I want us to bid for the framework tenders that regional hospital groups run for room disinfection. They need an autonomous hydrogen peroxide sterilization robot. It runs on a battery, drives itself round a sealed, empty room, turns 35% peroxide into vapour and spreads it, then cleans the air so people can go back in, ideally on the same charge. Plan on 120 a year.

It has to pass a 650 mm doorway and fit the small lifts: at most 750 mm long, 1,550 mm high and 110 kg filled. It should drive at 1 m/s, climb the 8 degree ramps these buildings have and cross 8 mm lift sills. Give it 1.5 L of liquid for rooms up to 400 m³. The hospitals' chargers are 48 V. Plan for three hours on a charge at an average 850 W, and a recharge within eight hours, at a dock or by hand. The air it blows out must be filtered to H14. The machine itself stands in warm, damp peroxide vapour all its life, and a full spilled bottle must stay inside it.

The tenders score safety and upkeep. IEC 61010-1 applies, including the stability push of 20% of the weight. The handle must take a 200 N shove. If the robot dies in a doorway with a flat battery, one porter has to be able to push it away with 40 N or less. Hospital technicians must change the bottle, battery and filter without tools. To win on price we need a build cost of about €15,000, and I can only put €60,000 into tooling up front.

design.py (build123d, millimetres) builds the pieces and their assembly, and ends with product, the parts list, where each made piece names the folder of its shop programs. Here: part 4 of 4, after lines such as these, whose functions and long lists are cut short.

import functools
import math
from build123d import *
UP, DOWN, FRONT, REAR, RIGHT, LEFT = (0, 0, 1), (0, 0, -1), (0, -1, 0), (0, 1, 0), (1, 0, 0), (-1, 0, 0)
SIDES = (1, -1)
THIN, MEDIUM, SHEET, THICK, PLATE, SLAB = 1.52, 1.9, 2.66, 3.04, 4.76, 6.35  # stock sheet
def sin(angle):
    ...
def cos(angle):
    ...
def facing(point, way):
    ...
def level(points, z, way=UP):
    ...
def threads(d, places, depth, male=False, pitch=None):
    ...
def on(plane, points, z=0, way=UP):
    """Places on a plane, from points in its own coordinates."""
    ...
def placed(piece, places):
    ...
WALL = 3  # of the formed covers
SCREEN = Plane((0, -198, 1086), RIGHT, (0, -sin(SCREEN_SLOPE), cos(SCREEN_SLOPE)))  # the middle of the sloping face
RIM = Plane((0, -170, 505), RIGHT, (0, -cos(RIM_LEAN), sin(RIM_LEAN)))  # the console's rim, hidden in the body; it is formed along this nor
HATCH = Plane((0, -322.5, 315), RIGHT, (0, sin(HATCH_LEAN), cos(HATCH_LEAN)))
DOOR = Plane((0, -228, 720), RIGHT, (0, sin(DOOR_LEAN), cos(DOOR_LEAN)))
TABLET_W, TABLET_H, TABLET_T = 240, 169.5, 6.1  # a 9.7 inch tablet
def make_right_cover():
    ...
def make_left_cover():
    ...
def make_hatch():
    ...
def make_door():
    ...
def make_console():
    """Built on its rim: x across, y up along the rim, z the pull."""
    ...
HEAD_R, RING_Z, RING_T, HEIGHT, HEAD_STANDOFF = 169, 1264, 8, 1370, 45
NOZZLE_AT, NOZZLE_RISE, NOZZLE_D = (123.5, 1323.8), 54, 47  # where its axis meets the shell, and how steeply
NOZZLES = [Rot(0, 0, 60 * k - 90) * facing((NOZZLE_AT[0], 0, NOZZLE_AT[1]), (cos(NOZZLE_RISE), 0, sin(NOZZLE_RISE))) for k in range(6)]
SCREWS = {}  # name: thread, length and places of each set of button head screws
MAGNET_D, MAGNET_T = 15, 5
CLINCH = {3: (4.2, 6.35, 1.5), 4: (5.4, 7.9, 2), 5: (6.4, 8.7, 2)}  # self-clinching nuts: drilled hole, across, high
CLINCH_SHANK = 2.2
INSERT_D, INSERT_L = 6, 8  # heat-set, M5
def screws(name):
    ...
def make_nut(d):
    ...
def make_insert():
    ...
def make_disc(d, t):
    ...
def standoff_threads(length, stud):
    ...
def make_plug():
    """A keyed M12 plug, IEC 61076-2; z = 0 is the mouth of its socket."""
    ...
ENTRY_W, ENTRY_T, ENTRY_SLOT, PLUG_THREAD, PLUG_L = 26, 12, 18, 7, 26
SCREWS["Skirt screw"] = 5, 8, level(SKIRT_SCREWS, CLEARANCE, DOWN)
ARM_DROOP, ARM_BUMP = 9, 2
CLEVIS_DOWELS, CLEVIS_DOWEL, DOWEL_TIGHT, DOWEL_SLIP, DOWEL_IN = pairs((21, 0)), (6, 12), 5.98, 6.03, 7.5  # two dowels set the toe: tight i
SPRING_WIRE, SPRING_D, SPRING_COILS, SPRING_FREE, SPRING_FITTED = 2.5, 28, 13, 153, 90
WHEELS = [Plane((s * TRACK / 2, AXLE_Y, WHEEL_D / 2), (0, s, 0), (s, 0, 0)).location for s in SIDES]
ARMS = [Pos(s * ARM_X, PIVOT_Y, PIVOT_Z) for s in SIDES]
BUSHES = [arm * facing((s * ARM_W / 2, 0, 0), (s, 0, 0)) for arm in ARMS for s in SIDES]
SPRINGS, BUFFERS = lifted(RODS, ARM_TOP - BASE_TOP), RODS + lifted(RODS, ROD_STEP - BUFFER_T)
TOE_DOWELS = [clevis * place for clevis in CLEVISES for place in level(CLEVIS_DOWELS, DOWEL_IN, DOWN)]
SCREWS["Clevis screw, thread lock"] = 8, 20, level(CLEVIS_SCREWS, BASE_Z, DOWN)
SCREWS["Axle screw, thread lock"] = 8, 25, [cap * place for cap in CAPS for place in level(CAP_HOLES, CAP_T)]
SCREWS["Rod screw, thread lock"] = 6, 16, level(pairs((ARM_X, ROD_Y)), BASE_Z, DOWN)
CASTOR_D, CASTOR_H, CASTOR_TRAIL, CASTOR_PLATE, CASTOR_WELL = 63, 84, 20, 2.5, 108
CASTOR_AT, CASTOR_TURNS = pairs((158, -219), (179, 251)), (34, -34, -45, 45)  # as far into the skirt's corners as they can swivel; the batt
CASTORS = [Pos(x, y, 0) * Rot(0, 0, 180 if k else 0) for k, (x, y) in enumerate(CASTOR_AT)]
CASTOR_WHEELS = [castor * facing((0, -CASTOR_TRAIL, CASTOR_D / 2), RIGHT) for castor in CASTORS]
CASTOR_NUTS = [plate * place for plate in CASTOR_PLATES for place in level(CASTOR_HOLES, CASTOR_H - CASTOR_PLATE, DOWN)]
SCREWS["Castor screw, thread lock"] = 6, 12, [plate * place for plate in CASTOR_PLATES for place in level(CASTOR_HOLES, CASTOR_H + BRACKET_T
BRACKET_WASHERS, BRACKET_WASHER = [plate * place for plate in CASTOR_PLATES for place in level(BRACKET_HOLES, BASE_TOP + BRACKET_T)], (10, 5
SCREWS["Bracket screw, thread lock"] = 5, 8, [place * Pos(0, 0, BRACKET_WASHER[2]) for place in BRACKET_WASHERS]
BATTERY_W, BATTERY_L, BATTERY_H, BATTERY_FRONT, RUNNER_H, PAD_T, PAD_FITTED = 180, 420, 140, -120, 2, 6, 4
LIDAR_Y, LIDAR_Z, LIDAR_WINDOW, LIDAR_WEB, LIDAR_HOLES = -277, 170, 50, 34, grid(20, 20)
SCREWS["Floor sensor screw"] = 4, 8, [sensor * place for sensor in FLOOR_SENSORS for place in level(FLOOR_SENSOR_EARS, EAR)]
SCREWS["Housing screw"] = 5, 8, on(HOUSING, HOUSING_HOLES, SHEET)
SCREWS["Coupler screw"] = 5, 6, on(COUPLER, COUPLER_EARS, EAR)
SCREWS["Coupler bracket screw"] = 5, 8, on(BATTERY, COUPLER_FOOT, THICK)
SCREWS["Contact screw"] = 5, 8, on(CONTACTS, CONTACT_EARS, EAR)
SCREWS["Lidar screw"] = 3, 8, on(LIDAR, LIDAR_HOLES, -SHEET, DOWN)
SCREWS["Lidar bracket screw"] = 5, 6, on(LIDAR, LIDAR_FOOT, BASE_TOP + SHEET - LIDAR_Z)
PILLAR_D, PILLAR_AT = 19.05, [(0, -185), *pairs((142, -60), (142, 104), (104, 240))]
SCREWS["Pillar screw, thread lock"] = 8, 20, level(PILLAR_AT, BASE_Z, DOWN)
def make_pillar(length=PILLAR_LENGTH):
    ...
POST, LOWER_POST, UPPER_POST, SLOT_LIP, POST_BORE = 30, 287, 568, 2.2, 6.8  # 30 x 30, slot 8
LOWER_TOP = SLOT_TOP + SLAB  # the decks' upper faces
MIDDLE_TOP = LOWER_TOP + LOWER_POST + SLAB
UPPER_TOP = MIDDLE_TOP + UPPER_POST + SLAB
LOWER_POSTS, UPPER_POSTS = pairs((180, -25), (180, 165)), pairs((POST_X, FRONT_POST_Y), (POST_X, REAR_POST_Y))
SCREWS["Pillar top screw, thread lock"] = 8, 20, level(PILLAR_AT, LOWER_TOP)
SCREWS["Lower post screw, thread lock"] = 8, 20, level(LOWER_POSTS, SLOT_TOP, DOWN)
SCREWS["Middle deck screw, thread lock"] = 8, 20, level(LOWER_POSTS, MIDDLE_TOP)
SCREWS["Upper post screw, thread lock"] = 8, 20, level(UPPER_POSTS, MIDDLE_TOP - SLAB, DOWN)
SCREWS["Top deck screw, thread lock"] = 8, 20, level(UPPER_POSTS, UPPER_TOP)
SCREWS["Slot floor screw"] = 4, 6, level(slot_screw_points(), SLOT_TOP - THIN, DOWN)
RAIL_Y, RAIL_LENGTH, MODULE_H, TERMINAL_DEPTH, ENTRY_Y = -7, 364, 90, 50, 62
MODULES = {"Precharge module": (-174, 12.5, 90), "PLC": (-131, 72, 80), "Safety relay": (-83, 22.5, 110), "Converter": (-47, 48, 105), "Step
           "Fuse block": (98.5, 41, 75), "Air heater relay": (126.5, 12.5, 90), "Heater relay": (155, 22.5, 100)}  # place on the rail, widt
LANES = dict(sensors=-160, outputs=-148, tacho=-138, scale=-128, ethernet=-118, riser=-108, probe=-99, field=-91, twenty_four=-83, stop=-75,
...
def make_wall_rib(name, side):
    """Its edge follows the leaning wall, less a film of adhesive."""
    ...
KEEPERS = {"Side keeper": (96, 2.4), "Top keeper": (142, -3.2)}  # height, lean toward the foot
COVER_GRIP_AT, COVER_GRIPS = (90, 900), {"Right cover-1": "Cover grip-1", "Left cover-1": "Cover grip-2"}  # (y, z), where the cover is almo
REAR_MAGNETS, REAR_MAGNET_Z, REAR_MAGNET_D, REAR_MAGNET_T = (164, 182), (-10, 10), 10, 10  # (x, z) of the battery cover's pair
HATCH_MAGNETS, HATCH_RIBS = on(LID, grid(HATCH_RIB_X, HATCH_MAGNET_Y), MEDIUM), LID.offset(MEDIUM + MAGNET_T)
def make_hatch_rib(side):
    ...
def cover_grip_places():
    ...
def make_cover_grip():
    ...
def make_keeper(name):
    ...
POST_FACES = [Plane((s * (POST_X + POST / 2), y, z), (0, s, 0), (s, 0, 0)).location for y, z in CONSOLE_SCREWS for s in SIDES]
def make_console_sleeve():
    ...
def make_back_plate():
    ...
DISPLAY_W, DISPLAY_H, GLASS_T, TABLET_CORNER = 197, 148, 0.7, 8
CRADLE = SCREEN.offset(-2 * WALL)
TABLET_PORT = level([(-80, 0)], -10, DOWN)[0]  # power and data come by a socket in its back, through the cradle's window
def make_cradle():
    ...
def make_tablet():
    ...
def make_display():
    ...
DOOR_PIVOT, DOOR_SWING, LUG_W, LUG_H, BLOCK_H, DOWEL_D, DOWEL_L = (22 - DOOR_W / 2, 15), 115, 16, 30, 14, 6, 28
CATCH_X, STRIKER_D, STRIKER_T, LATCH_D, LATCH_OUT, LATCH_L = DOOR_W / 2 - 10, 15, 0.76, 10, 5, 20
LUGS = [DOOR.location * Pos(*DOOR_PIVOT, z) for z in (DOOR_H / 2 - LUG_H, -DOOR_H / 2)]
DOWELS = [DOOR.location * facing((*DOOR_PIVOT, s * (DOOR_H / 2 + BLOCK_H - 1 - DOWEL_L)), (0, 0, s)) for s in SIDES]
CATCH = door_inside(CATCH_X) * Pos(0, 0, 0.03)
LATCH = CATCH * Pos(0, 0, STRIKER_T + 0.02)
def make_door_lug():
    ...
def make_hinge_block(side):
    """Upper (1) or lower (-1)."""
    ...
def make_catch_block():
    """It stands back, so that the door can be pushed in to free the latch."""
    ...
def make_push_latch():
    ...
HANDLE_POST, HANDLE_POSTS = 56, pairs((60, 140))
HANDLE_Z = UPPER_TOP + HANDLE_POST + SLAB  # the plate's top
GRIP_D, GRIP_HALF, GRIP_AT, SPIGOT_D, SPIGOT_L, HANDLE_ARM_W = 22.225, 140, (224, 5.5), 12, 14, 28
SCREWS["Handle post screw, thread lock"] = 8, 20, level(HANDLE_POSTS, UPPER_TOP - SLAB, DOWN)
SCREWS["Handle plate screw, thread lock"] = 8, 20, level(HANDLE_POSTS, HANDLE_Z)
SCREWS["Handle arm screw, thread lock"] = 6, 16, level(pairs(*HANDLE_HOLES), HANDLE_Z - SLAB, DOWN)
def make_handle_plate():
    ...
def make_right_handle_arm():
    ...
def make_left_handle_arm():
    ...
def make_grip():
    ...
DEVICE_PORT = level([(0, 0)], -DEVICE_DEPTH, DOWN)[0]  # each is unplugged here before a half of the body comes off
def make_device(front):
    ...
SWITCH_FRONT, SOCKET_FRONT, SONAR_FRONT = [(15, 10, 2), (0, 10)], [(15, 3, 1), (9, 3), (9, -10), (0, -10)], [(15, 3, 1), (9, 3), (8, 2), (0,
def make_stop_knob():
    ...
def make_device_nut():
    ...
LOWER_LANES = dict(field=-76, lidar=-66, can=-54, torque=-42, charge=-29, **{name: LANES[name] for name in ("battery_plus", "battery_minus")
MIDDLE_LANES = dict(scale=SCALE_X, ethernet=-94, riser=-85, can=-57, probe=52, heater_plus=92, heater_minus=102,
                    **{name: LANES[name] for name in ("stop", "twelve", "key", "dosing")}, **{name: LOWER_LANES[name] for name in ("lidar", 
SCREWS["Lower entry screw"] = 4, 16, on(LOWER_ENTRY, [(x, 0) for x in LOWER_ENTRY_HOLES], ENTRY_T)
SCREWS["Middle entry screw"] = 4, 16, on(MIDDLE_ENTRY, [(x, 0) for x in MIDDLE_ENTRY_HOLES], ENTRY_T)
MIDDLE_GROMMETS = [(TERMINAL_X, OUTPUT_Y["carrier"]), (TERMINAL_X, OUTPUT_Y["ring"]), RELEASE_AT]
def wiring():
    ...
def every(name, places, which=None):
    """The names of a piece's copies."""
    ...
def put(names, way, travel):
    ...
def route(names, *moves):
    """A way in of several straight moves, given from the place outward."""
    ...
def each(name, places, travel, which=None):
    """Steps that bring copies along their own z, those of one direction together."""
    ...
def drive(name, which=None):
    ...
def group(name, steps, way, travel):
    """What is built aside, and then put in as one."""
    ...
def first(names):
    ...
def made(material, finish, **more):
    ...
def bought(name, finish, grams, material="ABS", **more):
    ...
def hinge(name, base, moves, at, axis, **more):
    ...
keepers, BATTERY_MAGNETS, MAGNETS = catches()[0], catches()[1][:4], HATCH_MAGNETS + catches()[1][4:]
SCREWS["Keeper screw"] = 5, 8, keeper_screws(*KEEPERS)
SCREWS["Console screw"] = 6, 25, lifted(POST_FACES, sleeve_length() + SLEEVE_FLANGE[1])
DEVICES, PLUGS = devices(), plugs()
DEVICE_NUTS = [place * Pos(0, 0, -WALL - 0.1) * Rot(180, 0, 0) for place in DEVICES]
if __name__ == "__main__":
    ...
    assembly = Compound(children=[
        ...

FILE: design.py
        *placed(make_rear_rib(), [Pos(0, 0, LOWER_TOP), Pos(0, 0, LOWER_TOP + RIB_T) * Rot(0, 180, 0)]),  # Rear rib
        Pos(0, 0, LOWER_TOP) * make_wall_rib("Front rib", 1),  # Right front rib-1
        Pos(0, 0, LOWER_TOP) * make_wall_rib("Front rib", -1),  # Left front rib-1
        *placed(make_nut(5), RIB_NUTS),  # Rib nut
        Pos(0, 0, MIDDLE_TOP) * make_wall_rib("Side rib", 1),  # Right side rib-1
        Pos(0, 0, MIDDLE_TOP) * make_wall_rib("Side rib", -1),  # Left side rib-1

        Pos(0, 0, UPPER_TOP) * make_wall_rib("Top rib", 1),  # Right top rib-1
        Pos(0, 0, UPPER_TOP) * make_wall_rib("Top rib", -1),  # Left top rib-1
        SEAM_RIBS[0].location * make_seam_rib(1),  # Right seam rib-1
        SEAM_RIBS[1].location * make_seam_rib(-1),  # Left seam rib-1
        *placed(make_insert(), on(SEAM_RIBS[0], SEAM_HOLES)),  # Seam insert
        Location() * make_right_cover(),  # Right cover-1
        Location() * make_left_cover(),  # Left cover-1
        *placed(make_cover_grip(), cover_grip_places()),  # Cover grip
        HATCH.location * make_hatch(),  # Hatch-1
        HATCH_RIBS.location * make_hatch_rib(1),  # Right hatch rib-1
        HATCH_RIBS.location * make_hatch_rib(-1),  # Left hatch rib-1
        *placed(make_keeper("Side keeper"), keepers["Side keeper"]),  # Side keeper
        *placed(make_keeper("Top keeper"), keepers["Top keeper"]),  # Top keeper
        *placed(make_disc(MAGNET_D, MAGNET_T), MAGNETS),  # Magnet
        *placed(make_disc(REAR_MAGNET_D, REAR_MAGNET_T), BATTERY_MAGNETS),  # Rear magnet
        RIM.location * make_console(),  # Console-1
        RIM.location * make_back_plate(),  # Console back-1
        *placed(make_console_sleeve(), POST_FACES),  # Console sleeve
        CRADLE.location * make_cradle(),  # Tablet cradle-1
        CRADLE.offset(WALL).location * make_tablet(),  # Tablet-1
        CRADLE.offset(WALL + TABLET_T - GLASS_T).location * make_display(),  # Tablet display-1
        DOOR.location * make_door(),  # Door-1
        *placed(make_door_lug(), LUGS),  # Door lug
        *placed(make_disc(DOWEL_D, DOWEL_L), DOWELS),  # Door dowel
        DOOR.location * make_hinge_block(1),  # Upper hinge block-1
        DOOR.location * make_hinge_block(-1),  # Lower hinge block-1
        DOOR.location * make_catch_block(),  # Catch block-1
        DOOR.location * CATCH * make_disc(STRIKER_D, STRIKER_T),  # Striker-1
        DOOR.location * LATCH * make_push_latch(),  # Push latch-1
        *placed(make_pillar(HANDLE_POST), level(HANDLE_POSTS, UPPER_TOP)),  # Handle post
        Pos(0, 0, HANDLE_Z - SLAB) * make_handle_plate(),  # Handle plate-1
        Pos(0, 0, HANDLE_Z) * make_right_handle_arm(),  # Right handle arm-1
        Pos(0, 0, HANDLE_Z) * make_left_handle_arm(),  # Left handle arm-1
        facing((0, GRIP_AT[0], HANDLE_Z + GRIP_AT[1]), RIGHT) * make_grip(),  # Handle grip-1
        DEVICES[0] * make_device(SWITCH_FRONT),  # Emergency stop-1
        DEVICES[0] * make_stop_knob(),  # Emergency stop button-1
        DEVICES[1] * make_device(SWITCH_FRONT),  # Key switch-1
        DEVICES[2] * make_device(SOCKET_FRONT),  # Charging socket-1
        DEVICES[3] * make_device(SOCKET_FRONT),  # USB socket-1
        *placed(make_device(SONAR_FRONT), DEVICES[4:6]),  # Rear sensor
        DEVICES[6] * make_device(SWITCH_FRONT),  # Brake release button-1
        *placed(make_plug(), PLUGS),  # Plug
        *placed(make_device_nut(), DEVICE_NUTS),  # Panel nut
        # screws
        *screws("Skirt screw"),  # Skirt screw
        *screws("Clevis screw, thread lock"),  # Clevis screw, thread lock
        *screws("Axle screw, thread lock"),  # Axle screw, thread lock
        *screws("Rod screw, thread lock"),  # Rod screw, thread lock
        *screws("Castor screw, thread lock"),  # Castor screw, thread lock
        *screws("Bracket screw, thread lock"),  # Bracket screw, thread lock
        *screws("Housing screw"),  # Housing screw
        *screws("Coupler screw"),  # Coupler screw
        *screws("Coupler bracket screw"),  # Coupler bracket screw
        *screws("Contact screw"),  # Contact screw
        *screws("Lidar screw"),  # Lidar screw
        *screws("Lidar bracket screw"),  # Lidar bracket screw
        *screws("Floor sensor screw"),  # Floor sensor screw
        *screws("Pillar screw, thread lock"),  # Pillar screw, thread lock
        *screws("Pillar top screw, thread lock"),  # Pillar top screw, thread lock
        *screws("Lower post screw, thread lock"),  # Lower post screw, thread lock
        *screws("Middle deck screw, thread lock"),  # Middle deck screw, thread lock
        *screws("Upper post screw, thread lock"),  # Upper post screw, thread lock
        *screws("Top deck screw, thread lock"),  # Top deck screw, thread lock
        *screws("Slot floor screw"),  # Slot floor screw
        *screws("Box screw"),  # Box screw
        *screws("Box front screw"),  # Box front screw
        *screws("Rail screw"),  # Rail screw
        *screws("Box entry screw"),  # Box entry screw
        *screws("Lower entry screw"),  # Lower entry screw
        *screws("Middle entry screw"),  # Middle entry screw
        *screws("Release unit screw"),  # Release unit screw
        *screws("Duct screw"),  # Duct screw
        *screws("Dome screw"),  # Dome screw
        *screws("Driver screw"),  # Driver screw
        *screws("Panel screw"),  # Panel screw
        *screws("Computer screw"),  # Computer screw
        *screws("Air box screw"),  # Air box screw
        *screws("Catalyst screw"),  # Catalyst screw
        *screws("Flap screw"),  # Flap screw
        *screws("Actuator screw"),  # Actuator screw
        *screws("Blower screw"),  # Blower screw
        *screws("Air heater screw"),  # Air heater screw
        *screws("Switch board screw"),  # Switch board screw
        *screws("Sensor screw"),  # Sensor screw
        *screws("Bay screw"),  # Bay screw
        *screws("Load cell screw"),  # Load cell screw
        *screws("Tray screw"),  # Tray screw
        *screws("Pump screw"),  # Pump screw
        *screws("Evaporator screw"),  # Evaporator screw
        *screws("Flange screw"),  # Flange screw
        *screws("Carrier pump screw"),  # Carrier pump screw
        *screws("Guard screw"),  # Guard screw
        *screws("Head plate screw"),  # Head plate screw
        *screws("Hub screw"),  # Hub screw
        *screws("Ring board screw"),  # Ring board screw
        *screws("Handle post screw, thread lock"),  # Handle post screw, thread lock
        *screws("Handle plate screw, thread lock"),  # Handle plate screw, thread lock
        *screws("Handle arm screw, thread lock"),  # Handle arm screw, thread lock
        *screws("Keeper screw"),  # Keeper screw
        *screws("Console screw"),  # Console screw
        *screws("Rear rib screw"),  # Rear rib screw
        *screws("Front rib screw"),  # Front rib screw
        *screws("Side rib screw"),  # Side rib screw
        *screws("Top rib screw"),  # Top rib screw
        *screws("Seam screw"),  # Seam screw
    ])

    ALLOY, SHEET_ALLOY, STEEL, STAINLESS = "aluminium 6061-T6", "aluminium 5052-H32", "mild steel S235", "stainless steel 316"
    WHITE, CHARCOAL, BLACK, GREY = "#f2f3f5 paint", "#2a2b2e paint", "black paint", "grey plastic"
    HUB_MOTOR = "hub servo motor 48 V 200 W, tyre 170 mm, 4096 count encoder and spring brake 8 N m"
    CASTOR, PUMP_NAME, BLOWER_NAME = "swivel castor 63 mm, offset 20, polyurethane, 60 kg", "peristaltic pump with stepper motor 1.5 A, 0 to 25 ml/min", "blower with brushless motor 24 V 40 W and tacho, 20 m3/h at 900 Pa, for air to 80 C"
    ACTUATOR_NAME, STOP_NAME, BOTTLE_NAME = "two-wire spring-return damper actuator 24 V 2 W, 2 N m, with position potentiometer", "emergency stop 22 mm, 2 NC, twist release", "HDPE bottle 1.5 L with vented cap, dip tube and valved quick coupling"
    TABLET_NAME, CONTACT_NAME = "9.7 inch panel tablet, Wi-Fi, USB and 5 V by a rear M12 socket", "docking contact block, 2 poles, 60 V 20 A"
    FILTER_NAME = "H14 pleated filter 170 x 170 x 45 with a 4 mm foam gasket on each face"
    AIR_HALVES = "Right air box half", "Left air box half"
    WALL_RIBS = {side: [f"{side} {place} rib" for place in ("front", "side", "top")] for side in ("Right", "Left")}
    PANEL_THREAD = threads(22, [Pos(0, 0, -1)], 13, True, 1.5) + threads(12, [DEVICE_PORT], PLUG_THREAD + 2, pitch=1)
    MADE = {
        "Base plate": made(STEEL, BLACK), "Castor bracket": made(STEEL, BLACK), "Clevis": made(ALLOY, "aluminium"), "Swing arm": made(ALLOY, "aluminium"), "Axle cap": made(ALLOY, "aluminium"),
        "Pivot pin": made(STAINLESS, "stainless steel"), "Spring rod": made(ALLOY, "aluminium"), "Suspension spring": made("spring steel", "zinc steel"),
        **{name: made("foam", "black foam") for name in ("Battery pad", "Air box gasket", "Front gasket", "Lid gasket", "Catalyst gasket", "Duct gasket")},  # closed-cell silicone foam
        **{name: made("silicone", "black silicone") for name in ("Cable comb", "Flap seal")},
        "Coupler bracket": made(STEEL, BLACK), "Battery housing": made(SHEET_ALLOY, "aluminium"), "Lidar bracket": made(SHEET_ALLOY, "aluminium"),
        "Pillar": made(ALLOY, "aluminium"), "Lower deck": made(SHEET_ALLOY, BLACK), "Slot floor": made(SHEET_ALLOY, BLACK), "Middle deck": made(SHEET_ALLOY, "aluminium"), "Top deck": made(SHEET_ALLOY, "aluminium"),
        "Lower post": made("aluminium 6063-T6", "aluminium"), "Upper post": made("aluminium 6063-T6", "aluminium"),
        **{name: made(SHEET_ALLOY, "aluminium") for name in ("Electrical box", "Box end", "Box frame", "Box front", "Computer panel")}, "Box lid": made(STEEL, BLACK), "Switch board": made("FR4", "green plastic"),
        **{name: made(SHEET_ALLOY, "aluminium") for name in (*AIR_HALVES, "Blower plate", "Filter plate", "Filter frame", "Intake duct", "Duct side", "Duct front")},
        "Flap": made(SHEET_ALLOY, "aluminium"), "Evaporator guard": made(SHEET_ALLOY, "aluminium"), **{name: made(ALLOY, "aluminium") for name in ("Flap shaft", "Filter rail", "Carrier stub")},
        **{name: made(STAINLESS, "stainless steel") for name in ("Bottle bay", "Bay side", "Cell stand", "Nut strip")}, "Bottle tray": made("HDPE", "white plastic"), "Evaporator block": made(ALLOY, "aluminium"),
        **{name: made(STAINLESS, "stainless steel") for name in ("Evaporator flange", "Evaporator shell", "Evaporator lid", "Outlet tube", "Drip needle", "Carrier tube", "Riser", "Riser foot", "Riser gutter", "Vapour elbow", "Riser flange", "Riser collar", "Manifold hub")},
        "Manifold tube": made(STAINLESS, "stainless steel", threads=threads(BRANCH_D, [facing((BRANCH_END[0], 0, BRANCH_END[1]), (cos(NOZZLE_RISE), 0, sin(NOZZLE_RISE)))], BRANCH_THREAD, True, BRANCH_PITCH)),
        "Nozzle": made("PTFE", "black plastic", threads=threads(BRANCH_D, level([(0, 0)], -NOZZLE_BACK, DOWN), NOZZLE_THREAD, pitch=BRANCH_PITCH)),
        "Neck": made(ALLOY, "#3a3b3e paint"), "Head bowl": made("ABS", WHITE), "Head plate": made(SHEET_ALLOY, "aluminium"), "Ring board": made("FR4", "white plastic"),
        "Light ring": made("acrylic", "#1e8fe0 plastic"), "Head crown": made("ABS", WHITE), "Dome": made("PC", "#232427 plastic"),
        "Skirt": made("ABS", CHARCOAL), "Battery cover": made("ABS", CHARCOAL), "Console": made("ABS", CHARCOAL), "Console back": made("ABS", CHARCOAL), "Door": made("acrylic", "#45474b plastic"),
        **{name: made("ABS", WHITE) for name in ("Right body", "Left body", "Right cover", "Left cover", "Hatch")},
        **{name: made("ABS", "black plastic") for name in ("Rear rib", *WALL_RIBS["Right"], *WALL_RIBS["Left"], "Right seam rib", "Left seam rib", "Right hatch rib", "Left hatch rib", "Tablet cradle", "Door lug", "Upper hinge block", "Lower hinge block", "Catch block", "Cover grip")},
        **{name: made(STEEL, BLACK) for name in (*KEEPERS, "Striker")},
        **{name: made(ALLOY, "aluminium") for name in ("Console sleeve", "Handle post")},
        "Handle plate": made(SHEET_ALLOY, WHITE), "Right handle arm": made(ALLOY, WHITE), "Left handle arm": made(ALLOY, WHITE), "Handle grip": made(ALLOY, BLACK),
    }
    # Iron rusts in peroxide and decomposes it, so the screws that a spill reaches, and those in the filtered air, are of A4 stainless steel.
    A4, WETTED_SCREWS = {"material": STAINLESS, "finish": "stainless steel"}, ("Load cell screw", "Tray screw", "Flap screw", "Air heater screw")
    BOUGHT = {
        **{name: {"bought": f"ISO7380 M{d}x{length}", **(A4 if name in WETTED_SCREWS else {})} for name, (d, length, _) in SCREWS.items()},
        "Castor nut": {"bought": "ISO4032 M6"}, "Bracket washer": {"bought": "ISO7089 M5"}, "E-clip": {"bought": "DIN6799 10"}, "Magnet": {"bought": f"MAGNET {MAGNET_D}x{MAGNET_T}"}, "Heater set screw": {"bought": "ISO4026 M4x6"},
        "Door dowel": {"bought": f"ISO2338 {DOWEL_D}x{DOWEL_L}"}, "Rib nut": {"bought": "ISO4032 M5"}, "Rear magnet": {"bought": f"MAGNET {REAR_MAGNET_D}x{REAR_MAGNET_T}"},
        "Clevis dowel": {"bought": "ISO2338 {}x{}".format(*CLEVIS_DOWEL)}, "Overload screw, thread lock": {"bought": f"ISO4026 M4x{OVERLOAD_L}", **A4}, "Seam insert": {"bought": f"INSERT M5x{INSERT_L}"},
        **{name: {"bought": f"ORING {bore}x{cord}", "material": "silicone", "finish": "red silicone"} for name, bore, cord in (("O-ring", O_RING_D, O_RING_CORD), ("Evaporator O-ring", DOME_RING_D, DOME_RING_CORD))},
        "Castor plate": bought(CASTOR, "zinc steel", 110, STEEL), "Castor fork": bought(CASTOR, "zinc steel", 130, STEEL), "Castor wheel": bought(CASTOR, "#2a2b2e plastic", 80, "PP"),
        "Hub motor stator": bought(HUB_MOTOR, "steel", 1500, STEEL), "Hub motor rotor": bought(HUB_MOTOR, BLACK, 1200, "aluminium A380"),
        "Hub bearing": bought(HUB_MOTOR, "steel", 39, "bearing steel 100Cr6"), "Tyre": bought(HUB_MOTOR, "black rubber", 380, "rubber"),
        "Pivot bush": bought("flanged polymer bush 12 x 14 x 11", "#3c3c3c plastic", 1, "PTFE"), "Buffer": bought("polyurethane buffer washer 12 x 21 x 5, 90 Shore A", "black rubber", 2, "TPU"),
        "Battery": bought("lithium-ion battery 48 V 67 Ah with BMS 80 A, fuse 100 A and thermistor, slide-in", "#27476e paint", 20000, SHEET_ALLOY),
        "Battery coupler": bought("floating keyed battery coupler 60 V, 2 poles of 100 A and 2 charge poles of 20 A", "black plastic", 140, "PC"),
        "Charging block": bought(CONTACT_NAME, "black plastic", 45), "Charging contact": bought(CONTACT_NAME, "nickel", 18, "brass C260"),
        "Lidar": bought("2D safety lidar 270 degrees, 12 V 3 W, with Ethernet, two stop field outputs and inputs that choose one of four fields", "black plastic", 170, "PC", threads=threads(3, level(LIDAR_HOLES, 0, DOWN), 8)),
        **{f"Clinch nut M{d}": bought(f"self-clinching nut M{d}", "stainless steel", grams, "stainless steel 303", threads=threads(d, [Pos(0, 0, CLINCH[d][2])], CLINCH[d][2] + CLINCH_SHANK)) for d, grams in ((3, 0.4), (4, 0.7), (5, 0.9))},
        "Air box spacer": bought("spacer M5 x 2", "aluminium", 0.3, ALLOY), "Push latch": bought("magnetic push latch 10 x 25, holds 12 N, frees after a push of 3 mm", "black plastic", 4),
        **{name: bought(f"slit silicone foam pipe insulation {d:.0f} x {LAGGING_T}, 200 C", "red silicone", round((high - low) * d / 110), "silicone") for name, (d, low, high) in LAGGING.items()},
        "Flange spacer": bought("laminate spacer M5 x 6", "brown plastic", 0.4, "phenolic laminate"), "Hub spacer": bought("laminate spacer M4 x 4", "brown plastic", 0.2, "phenolic laminate"),
        "Needle fitting": bought("bored-through compression fitting 4 mm, M8, with PTFE ferrule", "stainless steel", 14, STAINLESS, threads=threads(8, [Location()], 6, True)),
        "Leak sensor": bought("optical leak sensor 24 V", "white plastic", 15, "PVC"), "Dosing pump cover": bought(PUMP_NAME, "clear", 4, "PC"),
        "Floor sensor": bought("time-of-flight sensor, 8 x 8 zones aimed 25 degrees down, 2 m, 12 V, CAN", "black plastic", 15, "PC"),
        "Rear sensor": bought("ultrasonic sensor 22 mm with a PTFE face, 0.05 to 2 m, 24 V, RS-485", "black plastic", 30, "PC", threads=PANEL_THREAD),
        "Flange heater": bought("self-adhesive silicone heating mat, open ring 112 x 72, 24 V 10 W", "red silicone", 10, "silicone"),
        "Slot nut": bought("T-slot nut M6 with spring ball, slot 8", "zinc steel", 10, STEEL, threads=threads(6, [Pos(0, 0, -0.5)], 6.7)),
        **{name: bought(f"silicone diaphragm grommet for a hole of 12, sheet of {t}", "black silicone", 1, "silicone") for name, t in (("Deck grommet", 6.5), ("Air box grommet", 5), ("Bay grommet", 1.5), ("Head grommet", 3))},
        **{f"{place} cable entry": bought(f"split cable entry frame IP65 with slit silicone inserts, {len(lanes)} ways", "black plastic", grams, "PC") for place, lanes, grams in (("Box", LANES, 120), ("Lower", LOWER_LANES, 65), ("Middle", MIDDLE_LANES, 85))},
        "Plug": bought("keyed M12 plug, moulded on its cable", "black plastic", 14, "TPU", threads=threads(12, [Location()], PLUG_THREAD, True, 1)),
        "Wheel driver": bought("dual servo driver 48 V, 15 A a wheel, CAN, with two-channel safe torque off, encoder outputs, brake outputs and a brake release input", BLACK, 420, ALLOY),
        "Brake release unit": bought("brake release unit 24 V 1.5 A with its own charger and NiMH cells, 0.8 Ah", GREY, 420, "PC"),
        "Brake release button": bought("push button 22 mm, 1 NO, spring return, 24 V 3 A", "blue plastic", 30, "PC", threads=PANEL_THREAD),
        "DIN rail": bought(f"DIN rail 35 x 7.5, {RAIL_LENGTH} long", "zinc steel", 120, STEEL),
        "PLC": bought("PLC 24 V 5 W with Ethernet, RS-485, PT100 and load cell inputs", GREY, 380, "PC"), "Converter": bought("DC converter 48 V to 24 V 5 A and 12 V 5 A", "aluminium", 650, ALLOY),
        "Stepper driver": bought("stepper driver 48 V 2 A", "black plastic", 140, "PC"), "Safety relay": bought("configurable two-channel safety relay 24 V with inputs for stop button, scanner, encoders and feedback, and two separate sets of outputs, 6 A", "yellow plastic", 180, "PC"),
        "Heater relay": bought("solid state relay 100 V DC 30 A with heat sink", "black plastic", 230, "PC"), "Air heater relay": bought("solid state relay 100 V DC 15 A", "black plastic", 110, "PC"),
        "Fuse block": bought("fuse terminals with 58 V blade fuses of 30, 20, 15, 7.5 and 3 A, and a minus bar", GREY, 160, "PC"), "Contactor": bought("DC contactor 60 V 80 A, coil 24 V, with mirror contact", GREY, 300, "PC"),
        "Breaker": bought("two-pole DC circuit breaker 60 V 63 A", "white plastic", 240, "PC"), "Precharge module": bought("precharge relay 60 V with fuse and resistor of 47 ohm, coil 24 V", GREY, 70, "PC"),
        "Head standoff": bought("hexagon standoff M4 x 45, male and female", "stainless steel", 14, "stainless steel 303", threads=standoff_threads(HEAD_STANDOFF, 8)),
        "Navigation computer": bought("fanless computer 12 V 20 W with IMU, CAN and Wi-Fi", BLACK, 750, ALLOY), "Speaker": bought("sealed speaker 57 mm, 8 ohm 3 W", "black plastic", 70),
        "Antenna": bought("adhesive Wi-Fi puck antenna", "black plastic", 25),
        "Switch board spacer": bought("spacer M3 x 6", "aluminium", 0.3, ALLOY), "Ring board spacer": bought("spacer M3 x 3", "aluminium", 0.2, ALLOY),
        "Peroxide probe": bought("H2O2 sensor 0 to 2000 ppm with humidity, temperature and sampling pump, 24 V, RS-485", "stainless steel", 190, STAINLESS),
        "Residue sensor": bought("H2O2 sensor 0 to 20 ppm with sampling pump and normally shut inlet valve, 24 V, RS-485", "white plastic", 60),
        "Catalyst": bought("platinum catalyst honeycomb cassette 220 x 150 x 50", "#55504a paint", 950, SHEET_ALLOY, threads=threads(5, catalyst_holes(), 10)),
        "Flap bearing": bought("damper bearing for an 8 mm square shaft", "white plastic", 2, "PTFE"),
        "Flap actuator": bought(ACTUATOR_NAME, "orange plastic", 210, "PC"), "Actuator hub": bought(ACTUATOR_NAME, "zinc steel", 60, STEEL),
        "Air heater": bought("PTC air heater 80 x 80 x 25, 48 V 350 W with thermostat 65 C, self-limiting at 120 C", "aluminium", 130, ALLOY),
        "H14 filter": bought(FILTER_NAME, "white plastic", 350, "PP"), "Filter gasket": bought(FILTER_NAME, "black foam", 5, "foam"),
        "Duct cuff": bought("flexible silicone duct cuff 154 x 154 x 18 with flanges", "black silicone", 45, "silicone"),
        "Filter stop": bought(f"hexagon standoff M4 x {STOP_L}, male and female", "stainless steel", 14, "stainless steel 303", threads=standoff_threads(STOP_L, 8)),
        **{name: bought(f"knurled thumb screw DIN 464 M5 x {length}", "stainless steel", grams, "stainless steel 303", threads=threads(5, [Location()], length, True)) for name, length, grams in (("Thumb screw", 10, 16), ("Filter screw", 16, 17))},
        "Blower": bought(BLOWER_NAME, "black plastic", 620, "PP"), "Blower impeller": bought(BLOWER_NAME, "black plastic", 150, "PP"),
        "Riser hose": bought("silicone hose 38 mm bore", "blue silicone", 38, "silicone"), "Vapour hose": bought("silicone hose 19 mm bore", "blue silicone", 12, "silicone"),
        "Riser hose clip": bought("worm drive hose clip 40 to 60", "stainless steel", 20, STAINLESS), "Vapour hose clip": bought("worm drive hose clip 20 to 32", "stainless steel", 13, STAINLESS),
        "Load cell": bought("load cell 5 kg with spacers and a thread for an overload screw", "aluminium", 35, ALLOY, threads=threads(4, level([*CELL_FREE, (0, 0)], CELL_H), CELL_H - 4)),
        "Bottle": bought(BOTTLE_NAME, "white plastic", 90, "HDPE", threads=threads(38, [Pos(0, 0, BOTTLE_H - 2)], 14, True, 3)),
        "Bottle cap": bought(BOTTLE_NAME, "blue plastic", 12, "HDPE", threads=threads(38, [Pos(0, 0, BOTTLE_H - 2)], 14, pitch=3)),
        "Bottle coupling": bought(BOTTLE_NAME, "white plastic", 8, "PP"),
        "Dosing pump": bought(PUMP_NAME, "black plastic", 420, "PC", threads=threads(4, level(PUMP_EARS, 0, DOWN), 6)), "Dosing pump rotor": bought(PUMP_NAME, "stainless steel", 35, STAINLESS),
        "Insulating jacket": bought("silicone foam pipe insulation 89 x 6, 200 C", "red silicone", 45, "silicone"), "Evaporator spacer": bought("ceramic spacer 12 x 5.3 x 25", "white plastic", 7, "ceramic"),
        "Cartridge heater": bought("cartridge heater 10 x 80, 48 V 325 W", "stainless steel", 32, STAINLESS),
        "Thermal cut-out": bought("thermal cut-out 180 C, manual reset, 60 V DC 25 A, M4 stud", "white plastic", 9, "ceramic", threads=threads(4, [Location()], 6, True)),
        "Temperature probe": bought("PT100 thermostat probe M6", "stainless steel", 14, STAINLESS, threads=threads(6, [Location()], 10, True)),
        "Carrier pump": bought("brushless air pump with PTFE diaphragm 24 V 30 W, 50 L/min", "black plastic", 850, "PP"),
        "Tablet": bought(TABLET_NAME, "white plastic", 400, ALLOY, threads=threads(12, [TABLET_PORT], PLUG_THREAD + 2, pitch=1)), "Tablet display": {"bought": TABLET_NAME, "finish": "#0d1640 plastic", "grams": 69},
        "Emergency stop": bought(STOP_NAME, "yellow plastic", 35, "PC", threads=PANEL_THREAD), "Emergency stop button": bought(STOP_NAME, "red plastic", 15, "PC"),
        "Key switch": bought("key switch 22 mm, 24 V 3 A", "chrome", 55, "zinc", threads=PANEL_THREAD), "Charging socket": bought("charging socket 22 mm, 60 V 15 A", "black plastic", 25, "PC", threads=PANEL_THREAD),
        "USB socket": bought("USB panel socket 22 mm", "black plastic", 20, "PC", threads=PANEL_THREAD),
        "Panel nut": bought("lock nut M22 x 1.5", "black plastic", 2, "PC", threads=threads(22, [Pos(0, 0, 5)], 5, pitch=1.5)),
    }
    HANDS = {1: "right", 2: "left"}
    CORNERS = dict(enumerate(("front right", "front left", "rear right", "rear left"), 1))
    SIX, ON_RAIL = range(1, len(NOZZLES) + 1), [f"{name}-1" for name in MODULES]
    COVER_MAGNETS = {cover: every(kind, (), numbers) for cover, kind, numbers in (
        ("Right hatch rib-1", "Magnet", (0, 1)), ("Left hatch rib-1", "Magnet", (2, 3)), ("Right cover-1", "Magnet", (4, 6, 8)), ("Left cover-1", "Magnet", (5, 7, 9)), ("Battery cover-1", "Rear magnet", range(4)))}
    KEEPER_OF = dict(zip(every("Magnet", MAGNETS) + every("Rear magnet", BATTERY_MAGNETS), ["Box lid-1"] * 4 + every("Side keeper", (), range(2, 6)) + every("Top keeper", SIDES) + every("Side keeper", (), (0, 0, 1, 1))))
    DOOR_IN, SCREEN_OUT = tuple(DOOR.y_dir), tuple(SCREEN.z_dir)
    CATCH_IN = tuple(Plane(DOOR.location * CATCH).z_dir)

    def suspension(k):
        out = RIGHT if k == 1 else LEFT
        return [
            put(f"Buffer-{k}", UP, 10),
            *group(f"{HANDS[k]} arm", [first(f"Swing arm-{k}"), *each("Pivot bush", BUSHES, 14, (2 * k - 2, 2 * k - 1))], UP, 60),
            put(f"Pivot pin-{k}", out, 64), put(f"E-clip-{k}", UP, 25), put(f"Suspension spring-{k}", UP, 10),
            *group(f"{HANDS[k]} rod", [first(f"Spring rod-{k}"), put(f"Buffer-{k + 2}", DOWN, 80)], UP, 140), *drive("Rod screw, thread lock", [k - 1]),
            put(f"Hub motor stator-{k}, Hub motor rotor-{k}, Hub bearing-{2 * k - 1}, Hub bearing-{2 * k}, Tyre-{k}", UP, 180), put(f"Axle cap-{k}", UP, 20)]

    def body_half(k):
        side = HANDS[k].title()
        fitted = (("Emergency stop-1, Emergency stop button-1", 0), ("Charging socket-1", 2), ("Rear sensor-1", 4), ("Brake release button-1", 6)) if k == 1 else (("Key switch-1", 1), ("USB socket-1", 3), ("Rear sensor-2", 5))
        return group(f"{HANDS[k]} body", [
            first(f"{side} body-1"), put([f"Rear rib-{k}", f"{side} top rib-1"], FRONT, 30), put(f"{side} front rib-1", REAR, 30), put(every("Rib nut", (), (k - 1, k + 1)), UP, 12),
            put(f"{side} side rib-1", LEFT if k == 1 else RIGHT, 30),
            *([put("Right seam rib-1", FRONT, 60)] if k == 1 else group("seam rib", [first("Left seam rib-1"), put(every("Seam insert", SEAM_HOLES), RIGHT, 12)], FRONT, 60)),
            *[put(names, Plane(DEVICES[n]).z_dir, 45) for names, n in fitted], *each("Panel nut", DEVICE_NUTS, 40, [n for _, n in fitted])], RIGHT if k == 1 else LEFT, 320)

    def cover(name, way):
        grips = [put(grip, way, 10) for covered, grip in COVER_GRIPS.items() if covered == name]
        return group(name[:-2].lower(), [first(name), put(COVER_MAGNETS[name], -Vector(way), 10), *grips], way, 130)

    CHASSIS = [
        first("Base plate-1"), put(every("Castor bracket", CASTORS), UP, 20), *each("Bracket washer", BRACKET_WASHERS, 4), *drive("Bracket screw, thread lock"),
        *[put(f"Castor plate-{k}, Castor fork-{k}, Castor wheel-{k}", DOWN, 100) for k in CORNERS],
        *[route([f"Castor nut-{k + 1}"], (0, 0, -8), (math.copysign(33, x) - x, 0, 0), (0, 0, -90)) for k, nut in enumerate(CASTOR_NUTS) for x in [nut.position.X - CASTOR_AT[k // 4][0]]], *drive("Castor screw, thread lock"),
        *[step for k, hand in HANDS.items() for step in group(f"{hand} clevis", [first(f"Clevis-{k}"), put(every("Clevis dowel", (), (2 * k - 2, 2 * k - 1)), DOWN, 14)], UP, 20)],
        *drive("Clevis screw, thread lock"), *suspension(1), *suspension(2), *drive("Axle screw, thread lock"),
        put("Charging block-1, Charging contact-1, Charging contact-2", DOWN, 20), *drive("Contact screw"),
        *group("battery housing", [first("Battery housing-1"), put("Battery pad-1", DOWN, 160)], UP, 170), *drive("Housing screw"),
        *group("coupler", [first("Coupler bracket-1"), put("Battery coupler-1", FRONT, 30), *drive("Coupler screw")], UP, 30), *drive("Coupler bracket screw"),
        *group("lidar", [first("Lidar bracket-1"), put("Lidar-1", UP, 20), *drive("Lidar screw")], UP, 30), *drive("Lidar bracket screw")]
    ELECTRICAL_BOX = [
        first("Electrical box-1"), put("Box end-1", RIGHT, 30), put("Box end-2", LEFT, 30), put("Box frame-1", FRONT, 10),
        put(every("Clinch nut M5", RAIL_NUTS), REAR, 10), put(every("Clinch nut M4", ENTRY_NUTS + FRAME_NUTS), FRONT, 130),
        put("Box cable entry-1", REAR, 10), *drive("Box entry screw"), put("DIN rail-1", FRONT, 130), *drive("Rail screw"), *[put(name, FRONT, 130) for name in ON_RAIL], put("Front gasket-1", FRONT, 10)]
    BOX_FRONT = [first("Box front-1"), put(every("Clinch nut M5", (), range(4, 8)), FRONT, 10), put("Lid gasket-1", FRONT, 10)]

    AIR_BOX = [
        first("Right air box half-1"), put("Left air box half-1", LEFT, 10), put("Blower plate-1", FRONT, 10), put("Filter plate-1", REAR, 10), put(every("Filter rail", SIDES), REAR, 10), put("Carrier stub-1", UP, 10),
        *[route(names, (x, 0, 0), (0, 0, -AIR_H)) for names, x in ((every("Clinch nut M5", (), (2, 3)), -12), (every("Clinch nut M3", BOARD_NUTS), 12))],
        put("Filter stop-1", REAR, 12), put("Flap bearing-1", LEFT, 10), put("Flap bearing-2", RIGHT, 10),
        route(["Air heater-1"], (0, 10, 0), (0, 0, -AIR_H)), *drive("Air heater screw"), put("Air box grommet-1", FRONT, 10),
        put("Flap shaft-1", RIGHT, 280), *group("vane", [first("Flap-1"), put("Flap seal-1", DOWN, 10)], DOWN, FLAP_Z + 10), *drive("Flap screw"), put("Flap actuator-1, Actuator hub-1", RIGHT, 45), *drive("Actuator screw"),
        *group("catalyst", [first("Catalyst-1"), put("Catalyst gasket-1", LEFT, 10)], DOWN, CATALYST_H + 10), *drive("Catalyst screw"), put("Blower-1, Blower impeller-1", FRONT, 20), *drive("Blower screw"),
        put("Riser hose-1", UP, 40), put("Riser hose clip-1", UP, 60), put("Riser hose clip-2", UP, 20),
        put(every("Switch board spacer", SWITCH_BOARD_HOLES), LEFT, 10), put("Switch board-1", LEFT, 10), *drive("Switch board screw")]
    LOWER_DECK = [
        first("Lower deck-1"), put("Lower cable entry-1", UP, 12), *drive("Lower entry screw"), put(every("Pillar", PILLAR_AT), DOWN, 10), *drive("Pillar top screw, thread lock"),
        put(every("Lower post", LOWER_POSTS), UP, 10), *drive("Lower post screw, thread lock"), put("Wheel driver-1", DOWN, 10), *drive("Driver screw"),
        *group("electrical box", ELECTRICAL_BOX, UP, 20), *drive("Box screw"), put(every("Floor sensor", SIDES), DOWN, 12), *drive("Floor sensor screw"), put("Slot floor-1", DOWN, 200), *drive("Slot floor screw"),
        put("Air box gasket-1", UP, 300), put(every("Air box spacer", AIR_FEET), UP, 300), *group("air box", AIR_BOX, UP, 320), *drive("Air box screw"), put("Peroxide probe-1, Residue sensor-1", UP, 20), *drive("Sensor screw"),
        *group("duct", [first("Intake duct-1"), put("Duct side-1", RIGHT, 12), put("Duct side-2", LEFT, 12), put("Duct front-1", FRONT, 10), put("Duct gasket-1", REAR, 10),
                        put("Duct cuff-1", FRONT, 10), put("Filter frame-1", FRONT, 10)], REAR, 70),
        *drive("Duct screw"), put("Brake release unit-1", UP, 20), *drive("Release unit screw"),
        *each("Side keeper", keepers["Side keeper"], 20), *drive("Keeper screw", range(12))]
    DOME = [
        first("Evaporator flange-1"), put("Evaporator shell-1", UP, 10), put("Evaporator lid-1", UP, 10), put("Outlet tube-1, Carrier tube-1", UP, 90),
        put("Insulating jacket-1", UP, 140), put("Needle fitting-1", UP, 12), put("Drip needle-1", UP, 100)]
    EVAPORATOR = [
        first("Evaporator block-1"), put("Evaporator O-ring-1", UP, 10), *group("dome", DOME, UP, 10), *drive("Dome screw"),
        put(every("Cartridge heater", HEATERS), RIGHT, 90), put(every("Heater set screw", HEATERS), DOWN, 12), put("Thermal cut-out-1, Temperature probe-1", FRONT, 14),
        put("Vapour hose-1", UP, 30), put("Vapour hose clip-1", UP, 50), put("Vapour hose clip-2", UP, 20)]
    OVER_LIP = (0, 0, 100), (0, -140, 0)
    BOTTLE_BAY = [
        first("Bottle bay-1"), put("Cell stand-1", UP, 10), put("Bay side-1", RIGHT, 30), put("Bay side-2", LEFT, 30), put(every("Bay grommet", BAY_GROMMETS), REAR, 10), put("Cable comb-1", REAR, 10), route(["Leak sensor-1"], *OVER_LIP),
        route(["Load cell-1"], *OVER_LIP), route(every("Load cell screw", CELL_FIXED), *OVER_LIP), route(["Bottle tray-1"], *OVER_LIP), route(every("Tray screw", CELL_FREE), *OVER_LIP),
        route(["Overload screw, thread lock-1"], *OVER_LIP),
        put("Dosing pump-1, Dosing pump rotor-1, Dosing pump cover-1", FRONT, 180), *drive("Pump screw")]
    RISER = [
        first("Riser-1"), *group("foot", [first("Riser foot-1"), put("Riser gutter-1", UP, 20)], DOWN, 20), put("Vapour elbow-1", Plane(ELBOW).x_dir, 10), put("Riser flange-1", UP, 180), put("Riser collar-1", UP, 12),
        put("Flange heater-1", (-cos(PROBE_ANGLE), -sin(PROBE_ANGLE), 0), 90), put([f"{name}-1" for name in LAGGING], FRONT, 70), put("Temperature probe-2", DOWN, 14)]
    MIDDLE_DECK = [
        first("Middle deck-1"), put(every("Deck grommet", MIDDLE_GROMMETS), UP, 12), put("Middle cable entry-1", UP, 12), *drive("Middle entry screw"), put(every("Upper post", UPPER_POSTS), UP, 10), *drive("Upper post screw, thread lock"),
        put(every("Evaporator spacer", HOT_FEET), UP, 10), *group("evaporator", EVAPORATOR, UP, 600), *drive("Evaporator screw"), put("Carrier pump-1", UP, 600), *drive("Carrier pump screw"),
        put("Slot nut-9, Slot nut-10", UP, 560), put([f"Slot nut-{k}" for k in (1, 2, 6, 8)], UP, 420), put([f"Slot nut-{k}" for k in (3, 4, 5, 7)], UP, 260), put(every("Nut strip", SIDES), UP, UPPER_POST + 10), *group("bay", BOTTLE_BAY, FRONT, 80), *drive("Bay screw"),
        *group("computer", [first("Computer panel-1"), put("Navigation computer-1, Speaker-1", FRONT, 10), *drive("Computer screw")], REAR, 60), *drive("Panel screw")]
    CONSOLE = [
        first("Console-1"), put("Tablet cradle-1", -SCREEN.z_dir, 30), put("Tablet-1, Tablet display-1", SCREEN_OUT, 20), put(f"Plug-{len(PLUGS)}", -SCREEN.z_dir, 12), put("Console back-1", -RIM.z_dir, 10),
        put("Upper hinge block-1, Lower hinge block-1", DOOR_IN, 20), *group("catch", [first("Catch block-1"), put("Push latch-1", -Vector(CATCH_IN), 40)], DOOR_IN, 20),
        *group("door", [first("Door-1"), put("Door lug-1, Door lug-2, Striker-1", DOOR_IN, 10)], -DOOR.y_dir, 40), *each("Door dowel", DOWELS, DOWEL_L + 4)]
    HANDLE = [
        first("Handle plate-1"), *group("grip", [first("Handle grip-1"), put("Right handle arm-1", RIGHT, 20), put("Left handle arm-1", LEFT, 20)], UP, 30), *drive("Handle arm screw, thread lock")]
    LOWER_HEAD = [
        first("Neck-1"), put("Head bowl-1", UP, 10), put(every("Head standoff", NECK_HOLES), UP, 60), put("Head plate-1", UP, 10), *drive("Head plate screw"),
        put(every("Head grommet", SIDES), UP, 10), put(every("Ring board spacer", RING_BOARD_HOLES), UP, 10), put("Ring board-1", UP, 10), *drive("Ring board screw")]
    MANIFOLD = [first("Manifold hub-1"), *[put(f"Manifold tube-{k}", Plane(BRANCHES[k - 1]).x_dir, 12) for k in SIX], put("O-ring-1", DOWN, 10)]

    product = {
        "name": "Tailin AGV-SD6 autonomous hydrogen peroxide vapour sterilization robot",
        "yearly": 120,
        "pieces": {**{name: {"folder": name.lower().replace(" ", "_"), **entry} for name, entry in MADE.items()}, **BOUGHT},
        "bodies": {
            "frame": [],
            **{f"{hand} arm": [f"{name}-{k}" for name in ("Swing arm", "Axle cap", "Hub motor stator")] + [f"{name}-{2 * k - n}" for name in ("Pivot bush", "Axle screw, thread lock") for n in (0, 1)] for k, hand in HANDS.items()},
            **{f"{hand} wheel": [f"Hub motor rotor-{k}", f"Tyre-{k}", f"Hub bearing-{2 * k - 1}", f"Hub bearing-{2 * k}"] for k, hand in HANDS.items()},
            **{f"{corner} castor fork": [f"Castor fork-{k}"] for k, corner in CORNERS.items()},
            **{f"{corner} castor wheel": [f"Castor wheel-{k}"] for k, corner in CORNERS.items()},
            "flap": ["Flap shaft-1", "Flap-1", "Flap seal-1", "Actuator hub-1", *every("Flap bearing", SIDES), *every("Flap screw", FLAP_HOLES)],
            "impeller": ["Blower impeller-1"], "pump rotor": ["Dosing pump rotor-1"],
            "door": ["Door-1", "Striker-1", *every("Door lug", LUGS), *every("Door dowel", DOWELS)]},
        "joins": [
            *[[f"Pivot bush-{k + 1}", f"Swing arm-{k // 2 + 1}", "press"] for k in range(4)], *[[f"Buffer-{k + 1}", f"Spring rod-{k % 2 + 1}", "press"] for k in range(4)],
            *[[f"Clinch nut M{d}-{k}", f"{sheet}-1", "press"] for d, numbers, sheet in (  # clinched: the sheet flows into an undercut
                (5, (1, 2), "Electrical box"), (5, (3, 4), AIR_HALVES[0]), (5, range(5, 9), "Box front"), (4, range(1, 4), "Electrical box"), (4, range(4, 12), "Box frame"), (3, range(1, 5), AIR_HALVES[1])) for k in numbers],
            *[[f"Clevis dowel-{k + 1}", f"Clevis-{k // 2 + 1}", "press"] for k in range(len(TOE_DOWELS))], *[[name, "Left seam rib-1", "press"] for name in every("Seam insert", SEAM_HOLES)],  # the inserts are set hot
            *[[f"{name}-1", f"{tube}-1", "press"] for name, tube in (*zip(LAGGING, ("Riser foot", "Riser", "Riser")), ("Insulating jacket", "Evaporator shell"))],  # foam that grips; the riser's is slit, and taped shut
            *[[f"Rib nut-{k + 1}", f"{HANDS[k % 2 + 1].title()} front rib-1", "glue"] for k in range(len(RIB_NUTS))], ["Needle fitting-1", "Drip needle-1", "crimp"],  # its ferrule
            *[[name, "Charging block-1", "press"] for name in every("Charging contact", SIDES)],  # they come fitted in the bought block, whose springs are left out
            *[[name, "DIN rail-1", "snap"] for name in ON_RAIL], ["Bottle-1", "Bottle tray-1", "rests"],
            *[[f"{hose} clip-{k}", f"{hose}-1", "clamp"] for hose in HOSES for k in (1, 2)],
            *[[f"{a}-1", f"{b}-1", "press"] for a, b in (  # silicone, stretched on by hand
                ("Riser hose", "Blower"), ("Riser hose", "Riser foot"), ("Vapour hose", "Outlet tube"), ("Vapour hose", "Vapour elbow"))],
            *[[f"{a}-1", f"{b}-1", "weld"] for a, b in (
                AIR_HALVES, *[(plate, half) for plate in ("Blower plate", "Filter plate") for half in AIR_HALVES],
                ("Evaporator shell", "Evaporator flange"), ("Evaporator lid", "Evaporator shell"), ("Outlet tube", "Evaporator lid"), ("Box frame", "Electrical box"), ("Carrier stub", AIR_HALVES[1]), ("Duct front", "Intake duct"), ("Cell stand", "Bottle bay"),
                ("Riser gutter", "Riser foot"), ("Riser gutter", "Riser"), ("Carrier tube", "Evaporator lid"), ("Vapour elbow", "Riser"), ("Riser flange", "Riser"), ("Riser collar", "Riser"))],
            *[[f"Manifold tube-{k}", "Manifold hub-1", "weld"] for k in SIX], *[[name, "Filter plate-1", "weld"] for name in every("Filter rail", SIDES)],
            *[[f"{a}-{k}", f"{b}-1", "weld"] for k in (1, 2) for a, b in (("Box end", "Electrical box"), ("Box end", "Box frame"), ("Bay side", "Bottle bay"), ("Duct side", "Intake duct"), ("Duct side", "Duct front"))],  # unbroken TIG seams, tight against liquid
            *[[f"{a}-1", f"{b}-1", "glue"] for a, b in (  # on adhesive tape, which is peeled off to change them
                ("Battery pad", "Battery housing"), ("Air box gasket", "Lower deck"), ("Front gasket", "Box frame"), ("Cable comb", "Bottle bay"), ("Antenna", "Head crown"), ("Tablet", "Tablet cradle"),
                ("Lid gasket", "Box front"), ("Catalyst gasket", "Catalyst"), ("Leak sensor", "Bottle bay"), ("Duct gasket", "Intake duct"), ("Flange heater", "Riser flange"))],
            *[[f"{a}-1", f"{b}-1", "glue"] for a, b in (
                ("Tablet display", "Tablet"), ("Flap seal", "Flap"), ("Duct cuff", "Duct front"), ("Duct cuff", "Filter frame"), ("Light ring", "Head crown"), ("Dome", "Head crown"), ("Console back", "Console"), ("Tablet cradle", "Console"),
                ("Upper hinge block", "Console"), ("Lower hinge block", "Console"), ("Catch block", "Console"), ("Striker", "Door"), ("Right hatch rib", "Hatch"), ("Left hatch rib", "Hatch"), ("Right handle arm", "Handle grip"), ("Left handle arm", "Handle grip"))],
            *[[rib, f"{hand.title()} body-1", "glue"] for k, hand in HANDS.items() for rib in (f"Rear rib-{k}", f"{hand.title()} seam rib-1", *[f"{name}-1" for name in WALL_RIBS[hand.title()]])],
            *[[f"{a}-{k}", b, "glue"] for k in (1, 2) for a, b in (("Door lug", "Door-1"), ("Door dowel", f"Door lug-{k}"))], ["Push latch-1", "Catch block-1", "glue"],
            *[[grip, name, "glue"] for name, grip in COVER_GRIPS.items()],
            *[join for name, magnets in COVER_MAGNETS.items() for magnet in magnets for join in ([magnet, name, "glue"], [magnet, KEEPER_OF[magnet], "magnet"])]],
        "joints": [
            *[hinge(f"{hand} suspension", "frame", f"{hand} arm", ARMS[k - 1].position, RIGHT, range=[-ARM_DROOP, ARM_BUMP]) for k, hand in HANDS.items()],
            *[hinge(f"{hand} wheel", f"{hand} arm", f"{hand} wheel", WHEELS[k - 1].position, RIGHT) for k, hand in HANDS.items()],
            *[hinge(f"{corner} swivel", "frame", f"{corner} castor fork", (*CASTOR_AT[k - 1], CASTOR_H - 8), UP) for k, corner in CORNERS.items()],
            *[hinge(f"{corner} castor", f"{corner} castor fork", f"{corner} castor wheel", CASTOR_WHEELS[k - 1].position, RIGHT) for k, corner in CORNERS.items()],
            hinge("bypass flap", "frame", "flap", FLAP.origin, RIGHT, range=[0, 90]),
            hinge("blower", "frame", "impeller", BLOWER.from_local_coords((0, 0, 45)), BLOWER.z_dir), hinge("dosing", "frame", "pump rotor", PUMP.from_local_coords((0, 0, 15)), PUMP.z_dir),
            hinge("door", "frame", "door", DOOR.from_local_coords((*DOOR_PIVOT, 0)), -DOOR.z_dir, range=[0, DOOR_SWING], holds_by="hand")],  # shut, the latch's magnet holds it; open, it swings free
        "stops": [
            *[{"joint": f"{hand} suspension", "at": at, "between": [f"Swing arm-{k}", f"Buffer-{k + n}"]} for k, hand in HANDS.items() for at, n in ((-ARM_DROOP, 0), (ARM_BUMP, 2))],
            {"joint": "door", "at": 0, "between": ["Striker-1", "Push latch-1"]}, {"joint": "door", "at": DOOR_SWING, "between": ["Door-1", "Console-1"]}],  # the latch's push of 3 mm past shut is left out of the range
        "springs": [{"copy": f"Suspension spring-{k}", "from": [f"{hand} arm", list(SPRINGS[k - 1].position)], "to": ["frame", list(SPRINGS[k - 1].position + (0, 0, SPRING_FITTED))]} for k, hand in HANDS.items()],
        "rolls": {"along": list(FRONT), "wheels": [[f"{hand} wheel", f"Tyre-{k}"] for k, hand in HANDS.items()] + [[f"{corner} castor", f"Castor wheel-{k}"] for k, corner in CORNERS.items()]},
        "drives": [
            *[{"joint": f"{hand} wheel", "by": [f"Hub motor stator-{k}", f"Hub motor rotor-{k}"], "rated": 7, "peak": 18, "speed": 675, "brake": True} for k, hand in HANDS.items()],  # 1 m/s
            {"joint": "bypass flap", "by": ["Flap actuator-1", "Actuator hub-1"], "rated": 2, "peak": 2.5, "speed": 6},
            {"joint": "blower", "by": ["Blower-1", "Blower impeller-1"], "rated": 0.04, "peak": 0.08, "speed": 39000},
            {"joint": "dosing", "by": ["Dosing pump-1", "Dosing pump rotor-1"], "rated": 0.25, "peak": 0.4, "speed": 900}],
        "tools": [{"on": "Bottle tray-1", "at": list(TRAY.origin + (0, 0, TRAY_SEAT)), "payload_kg": 1.7}],  # 1.5 L of 35% peroxide
        # 48 V from the battery's BMS (80 A) through its coupler and the breaker (63 A), on 10 mm2: 18 A as a rule, 32 A with every load at its rating, 58 A at peak.
        #   The dock's contacts and the charging socket go through the coupler to the BMS's charge port (10 A, 1.5 mm2), which is dead until a charger feeds it.
        #   Behind the contactor, each on a fuse of its own, with its return to the minus bar:
        #     30 A, 4 mm2: wheel driver (both hub motors, their encoders and brakes);  20 A, 2.5 mm2: heater relay (cut-out and two cartridges, 15.4 A on a full battery);
        #     15 A, 1 mm2: air heater relay (7.3 A, 12 when cold);  3 A, 0.5 mm2: stepper driver (dosing pump).  Ahead of the contactor, 7.5 A, 1 mm2: converter.
        #   The safety relay first charges the drivers' capacitors through the precharge module (1.2 A at most), then closes the contactor, and opens the module again.
        # 24 V, 5 A from the converter: PLC, safety relay, sensors, flange heater (0.4 A) and light ring; and through the safety relay's contacts the switch board's motors (blower, carrier pump, flap actuator).
        # 12 V, 5 A from the converter: navigation computer, which feeds the lidar, the floor sensors, the tablet and the speaker, and leads the wheel driver by CAN and the PLC by Ethernet.
        # The lidar's stop field works only the safety relay's first outputs: both channels of the wheel driver's torque-off, which also closes the brakes. The contactor stays in and the cycle runs on.
        #   The safety relay chooses the field from the wheels' encoders, which come back in the torque-off cable: 0.6 m ahead up to 1 m/s, 0.15 m up to 0.3 m/s, none ahead for docking and backing away.
        #   It grants that last field only on the PLC's request, and takes the torque off if a wheel then passes 0.1 m/s. So the robot backs off a fixed thing by itself, and it can dock.
        # The stop button lies in both channels of all outputs. It takes the torque off, and drops the contactor and the switch board's motors, so all five drives, the carrier pump and the heaters stop;
        #   the controllers and the light stay on. The contactor's mirror contact must close before a restart, so a welded contact is found, and the torque-off stops the wheels without it.
        # The floor sensors (by CAN) see the floor from 0.2 to 1 m ahead, and the computer stops for a drop or a low obstacle. The rear sensors (by RS-485 and the PLC) free the reverse, at 0.1 m/s.
        # The key switch is the main switch: it works the converter's enable input, without which the contactor has no coil supply.
        # While the button under the handle is held, the brake release unit feeds both brakes (24 V, 1 A) from its own cells, which the wheel driver keeps charged:
        #   with the key off, the stop pressed or the battery flat or out, a push of 26 N rolls the robot. Let go, the brakes close again.
        # The PLC works each heater relay, the stepper driver and the switch board by lines of their own, and reads both PT100s, the load cell, the leak sensor, both peroxide sensors and the blower's tacho.
        #   It warms the riser for 15 minutes first, holds its flange at 65 C with the heating mat, doses only while the block is at 140 C, the riser's flange over 55 C, the blower turning and the bay dry,
        #   and dries the riser afterwards: 9 g/min as a rule, 14 without pause, and 22 for half a minute on the block's stored heat. It opens the residue sensor's valve only when the probe reads under 20 ppm.
        # The cores of the flap actuator's potentiometer pass the switch board by, and go on to the PLC in the board's input cable; only the plugs at the covers and the battery are drawn
        "cables": wiring(),
        "order": [
            *CHASSIS,
            *group("lower deck", LOWER_DECK, UP, 200), *drive("Pillar screw, thread lock"),
            *group("middle deck", MIDDLE_DECK, UP, 30), *drive("Middle deck screw, thread lock"),
            *group("riser", RISER, UP, 640), put(every("Flange spacer", FLANGE_HOLES), UP, 10),
            *group("top deck", [first("Top deck-1"), put("Deck grommet-4, Deck grommet-5", UP, 12), put(every("Handle post", SIDES), UP, 10), *drive("Handle post screw, thread lock"),
                                put(every("Top keeper", SIDES), DOWN, 10), *drive("Keeper screw", range(12, 16))], UP, 320), *drive("Top deck screw, thread lock"),
            put(every("Flange spacer", (), range(3, 6)), UP, 10), *drive("Flange screw"), *group("box front", BOX_FRONT, FRONT, 30), *drive("Box front screw"),
            route(["Bottle-1", "Bottle cap-1", "Bottle coupling-1"], (0, 0, TRAY_H), (0, -160, 0)), *group("console", CONSOLE, UP, 800), *each("Console sleeve", POST_FACES, 20), *drive("Console screw"),
            put("Evaporator guard-1", REAR, 60), *drive("Guard screw"),
            *body_half(1), *body_half(2), *[step for name in RIBS for step in drive(name + " screw")], *drive("Seam screw"), *each("Plug", PLUGS, 12, range(len(DEVICES))),
            put("Skirt-1", DOWN, 220), *drive("Skirt screw"),
            {"group": "handle", "steps": HANDLE}, route(["@handle"], (0, 0, 7), (0, 40, 70)), *drive("Handle plate screw, thread lock"),
            put(every("Hub spacer", HUB_HOLES), UP, 10), *group("lower head", LOWER_HEAD, UP, 100), put(every("Hub spacer", (), range(3, 6)), UP, 10), *group("manifold", MANIFOLD, UP, 30), *drive("Hub screw"),
            *group("crown", [first("Head crown-1"), put("Light ring-1", DOWN, 10), put("Antenna-1", DOWN, 80), put("Dome-1", UP, 30)], UP, 70), *each("Nozzle", NOZZLES, 35),
            put(["H14 filter-1", *every("Filter gasket", SIDES)], RIGHT, 380),  # the frame, which has no screws yet, stands back on its cuff for this
            *[route([f"Filter screw-{k}"], (0, 16.5, 0), (math.copysign(22, x), 0, 0), (0, 0, FILTER.origin.Z - z), (math.copysign(200, x), 0, 0)) for k, (x, _, z) in enumerate((p.position for p in FILTER_SCREWS), 1)],
            route(["Thumb screw-7"], (0, 12, 0), (200, 0, 0)), put("Box lid-1", FRONT, 90), put(every("Thumb screw", LID_SCREWS), FRONT, 14), put("Battery-1", REAR, BATTERY_L + 50), put(every("Thumb screw", (), (4, 5)), UP, 14),
            *group("hatch", [first("Hatch-1"), put("Right hatch rib-1, Left hatch rib-1", REAR, 10), put(every("Magnet", HATCH_MAGNETS), REAR, 10)], FRONT, 130),
            *cover("Battery cover-1", REAR), *cover("Right cover-1", RIGHT), *cover("Left cover-1", LEFT)],
        "show": [
            {"light": True, "seconds": 0.5},
            {"move": {"roll": 700}, "seconds": 2},
            {"move": {"blower": 2160, "dosing": 720}, "seconds": 1.5, "steady": True},
            {"move": {"bypass flap": 90, "roll": 0, "blower": 4320}, "seconds": 1.5},
            {"move": {"door": 90}, "seconds": 1}],
        "tolerances": {  # each pair of round dowels goes in at once
            "Base plate": {"features": [{"at": [dowel.position.X, dowel.position.Y, PLATE / 2], "d": DOWEL_SLIP, "size": "H7", "position": 0.05} for dowel in TOE_DOWELS]},
            "Clevis": {"features": [{"at": [x, y, DOWEL_IN / 2], "d": DOWEL_TIGHT, "size": "H7", "position": 0.03} for x, y in CLEVIS_DOWELS]}},
        "spec": {"size": [575, 675, HEIGHT], "grams": 94000, "volts": 48, "watts": 850, "run_hours": 3,
                 "hot": {"Evaporator block-1": 140, "Air heater-1": 120, "Flange heater-1": 65, **dict.fromkeys(every("Cartridge heater", HEATERS), 200)},
                 "loads": [{"on": "Handle grip-1", "newtons": 200, "way": list(FRONT)}],
                 "flows": [{"of": "air", "bar": 0.01, "in": list(FILTER.origin + (0, -10, 0)), "out": list((NOZZLES[0] * Pos(0, 0, 2)).position), "bore": 8}]},  # from the filter's clean side to one of the six nozzles
    }
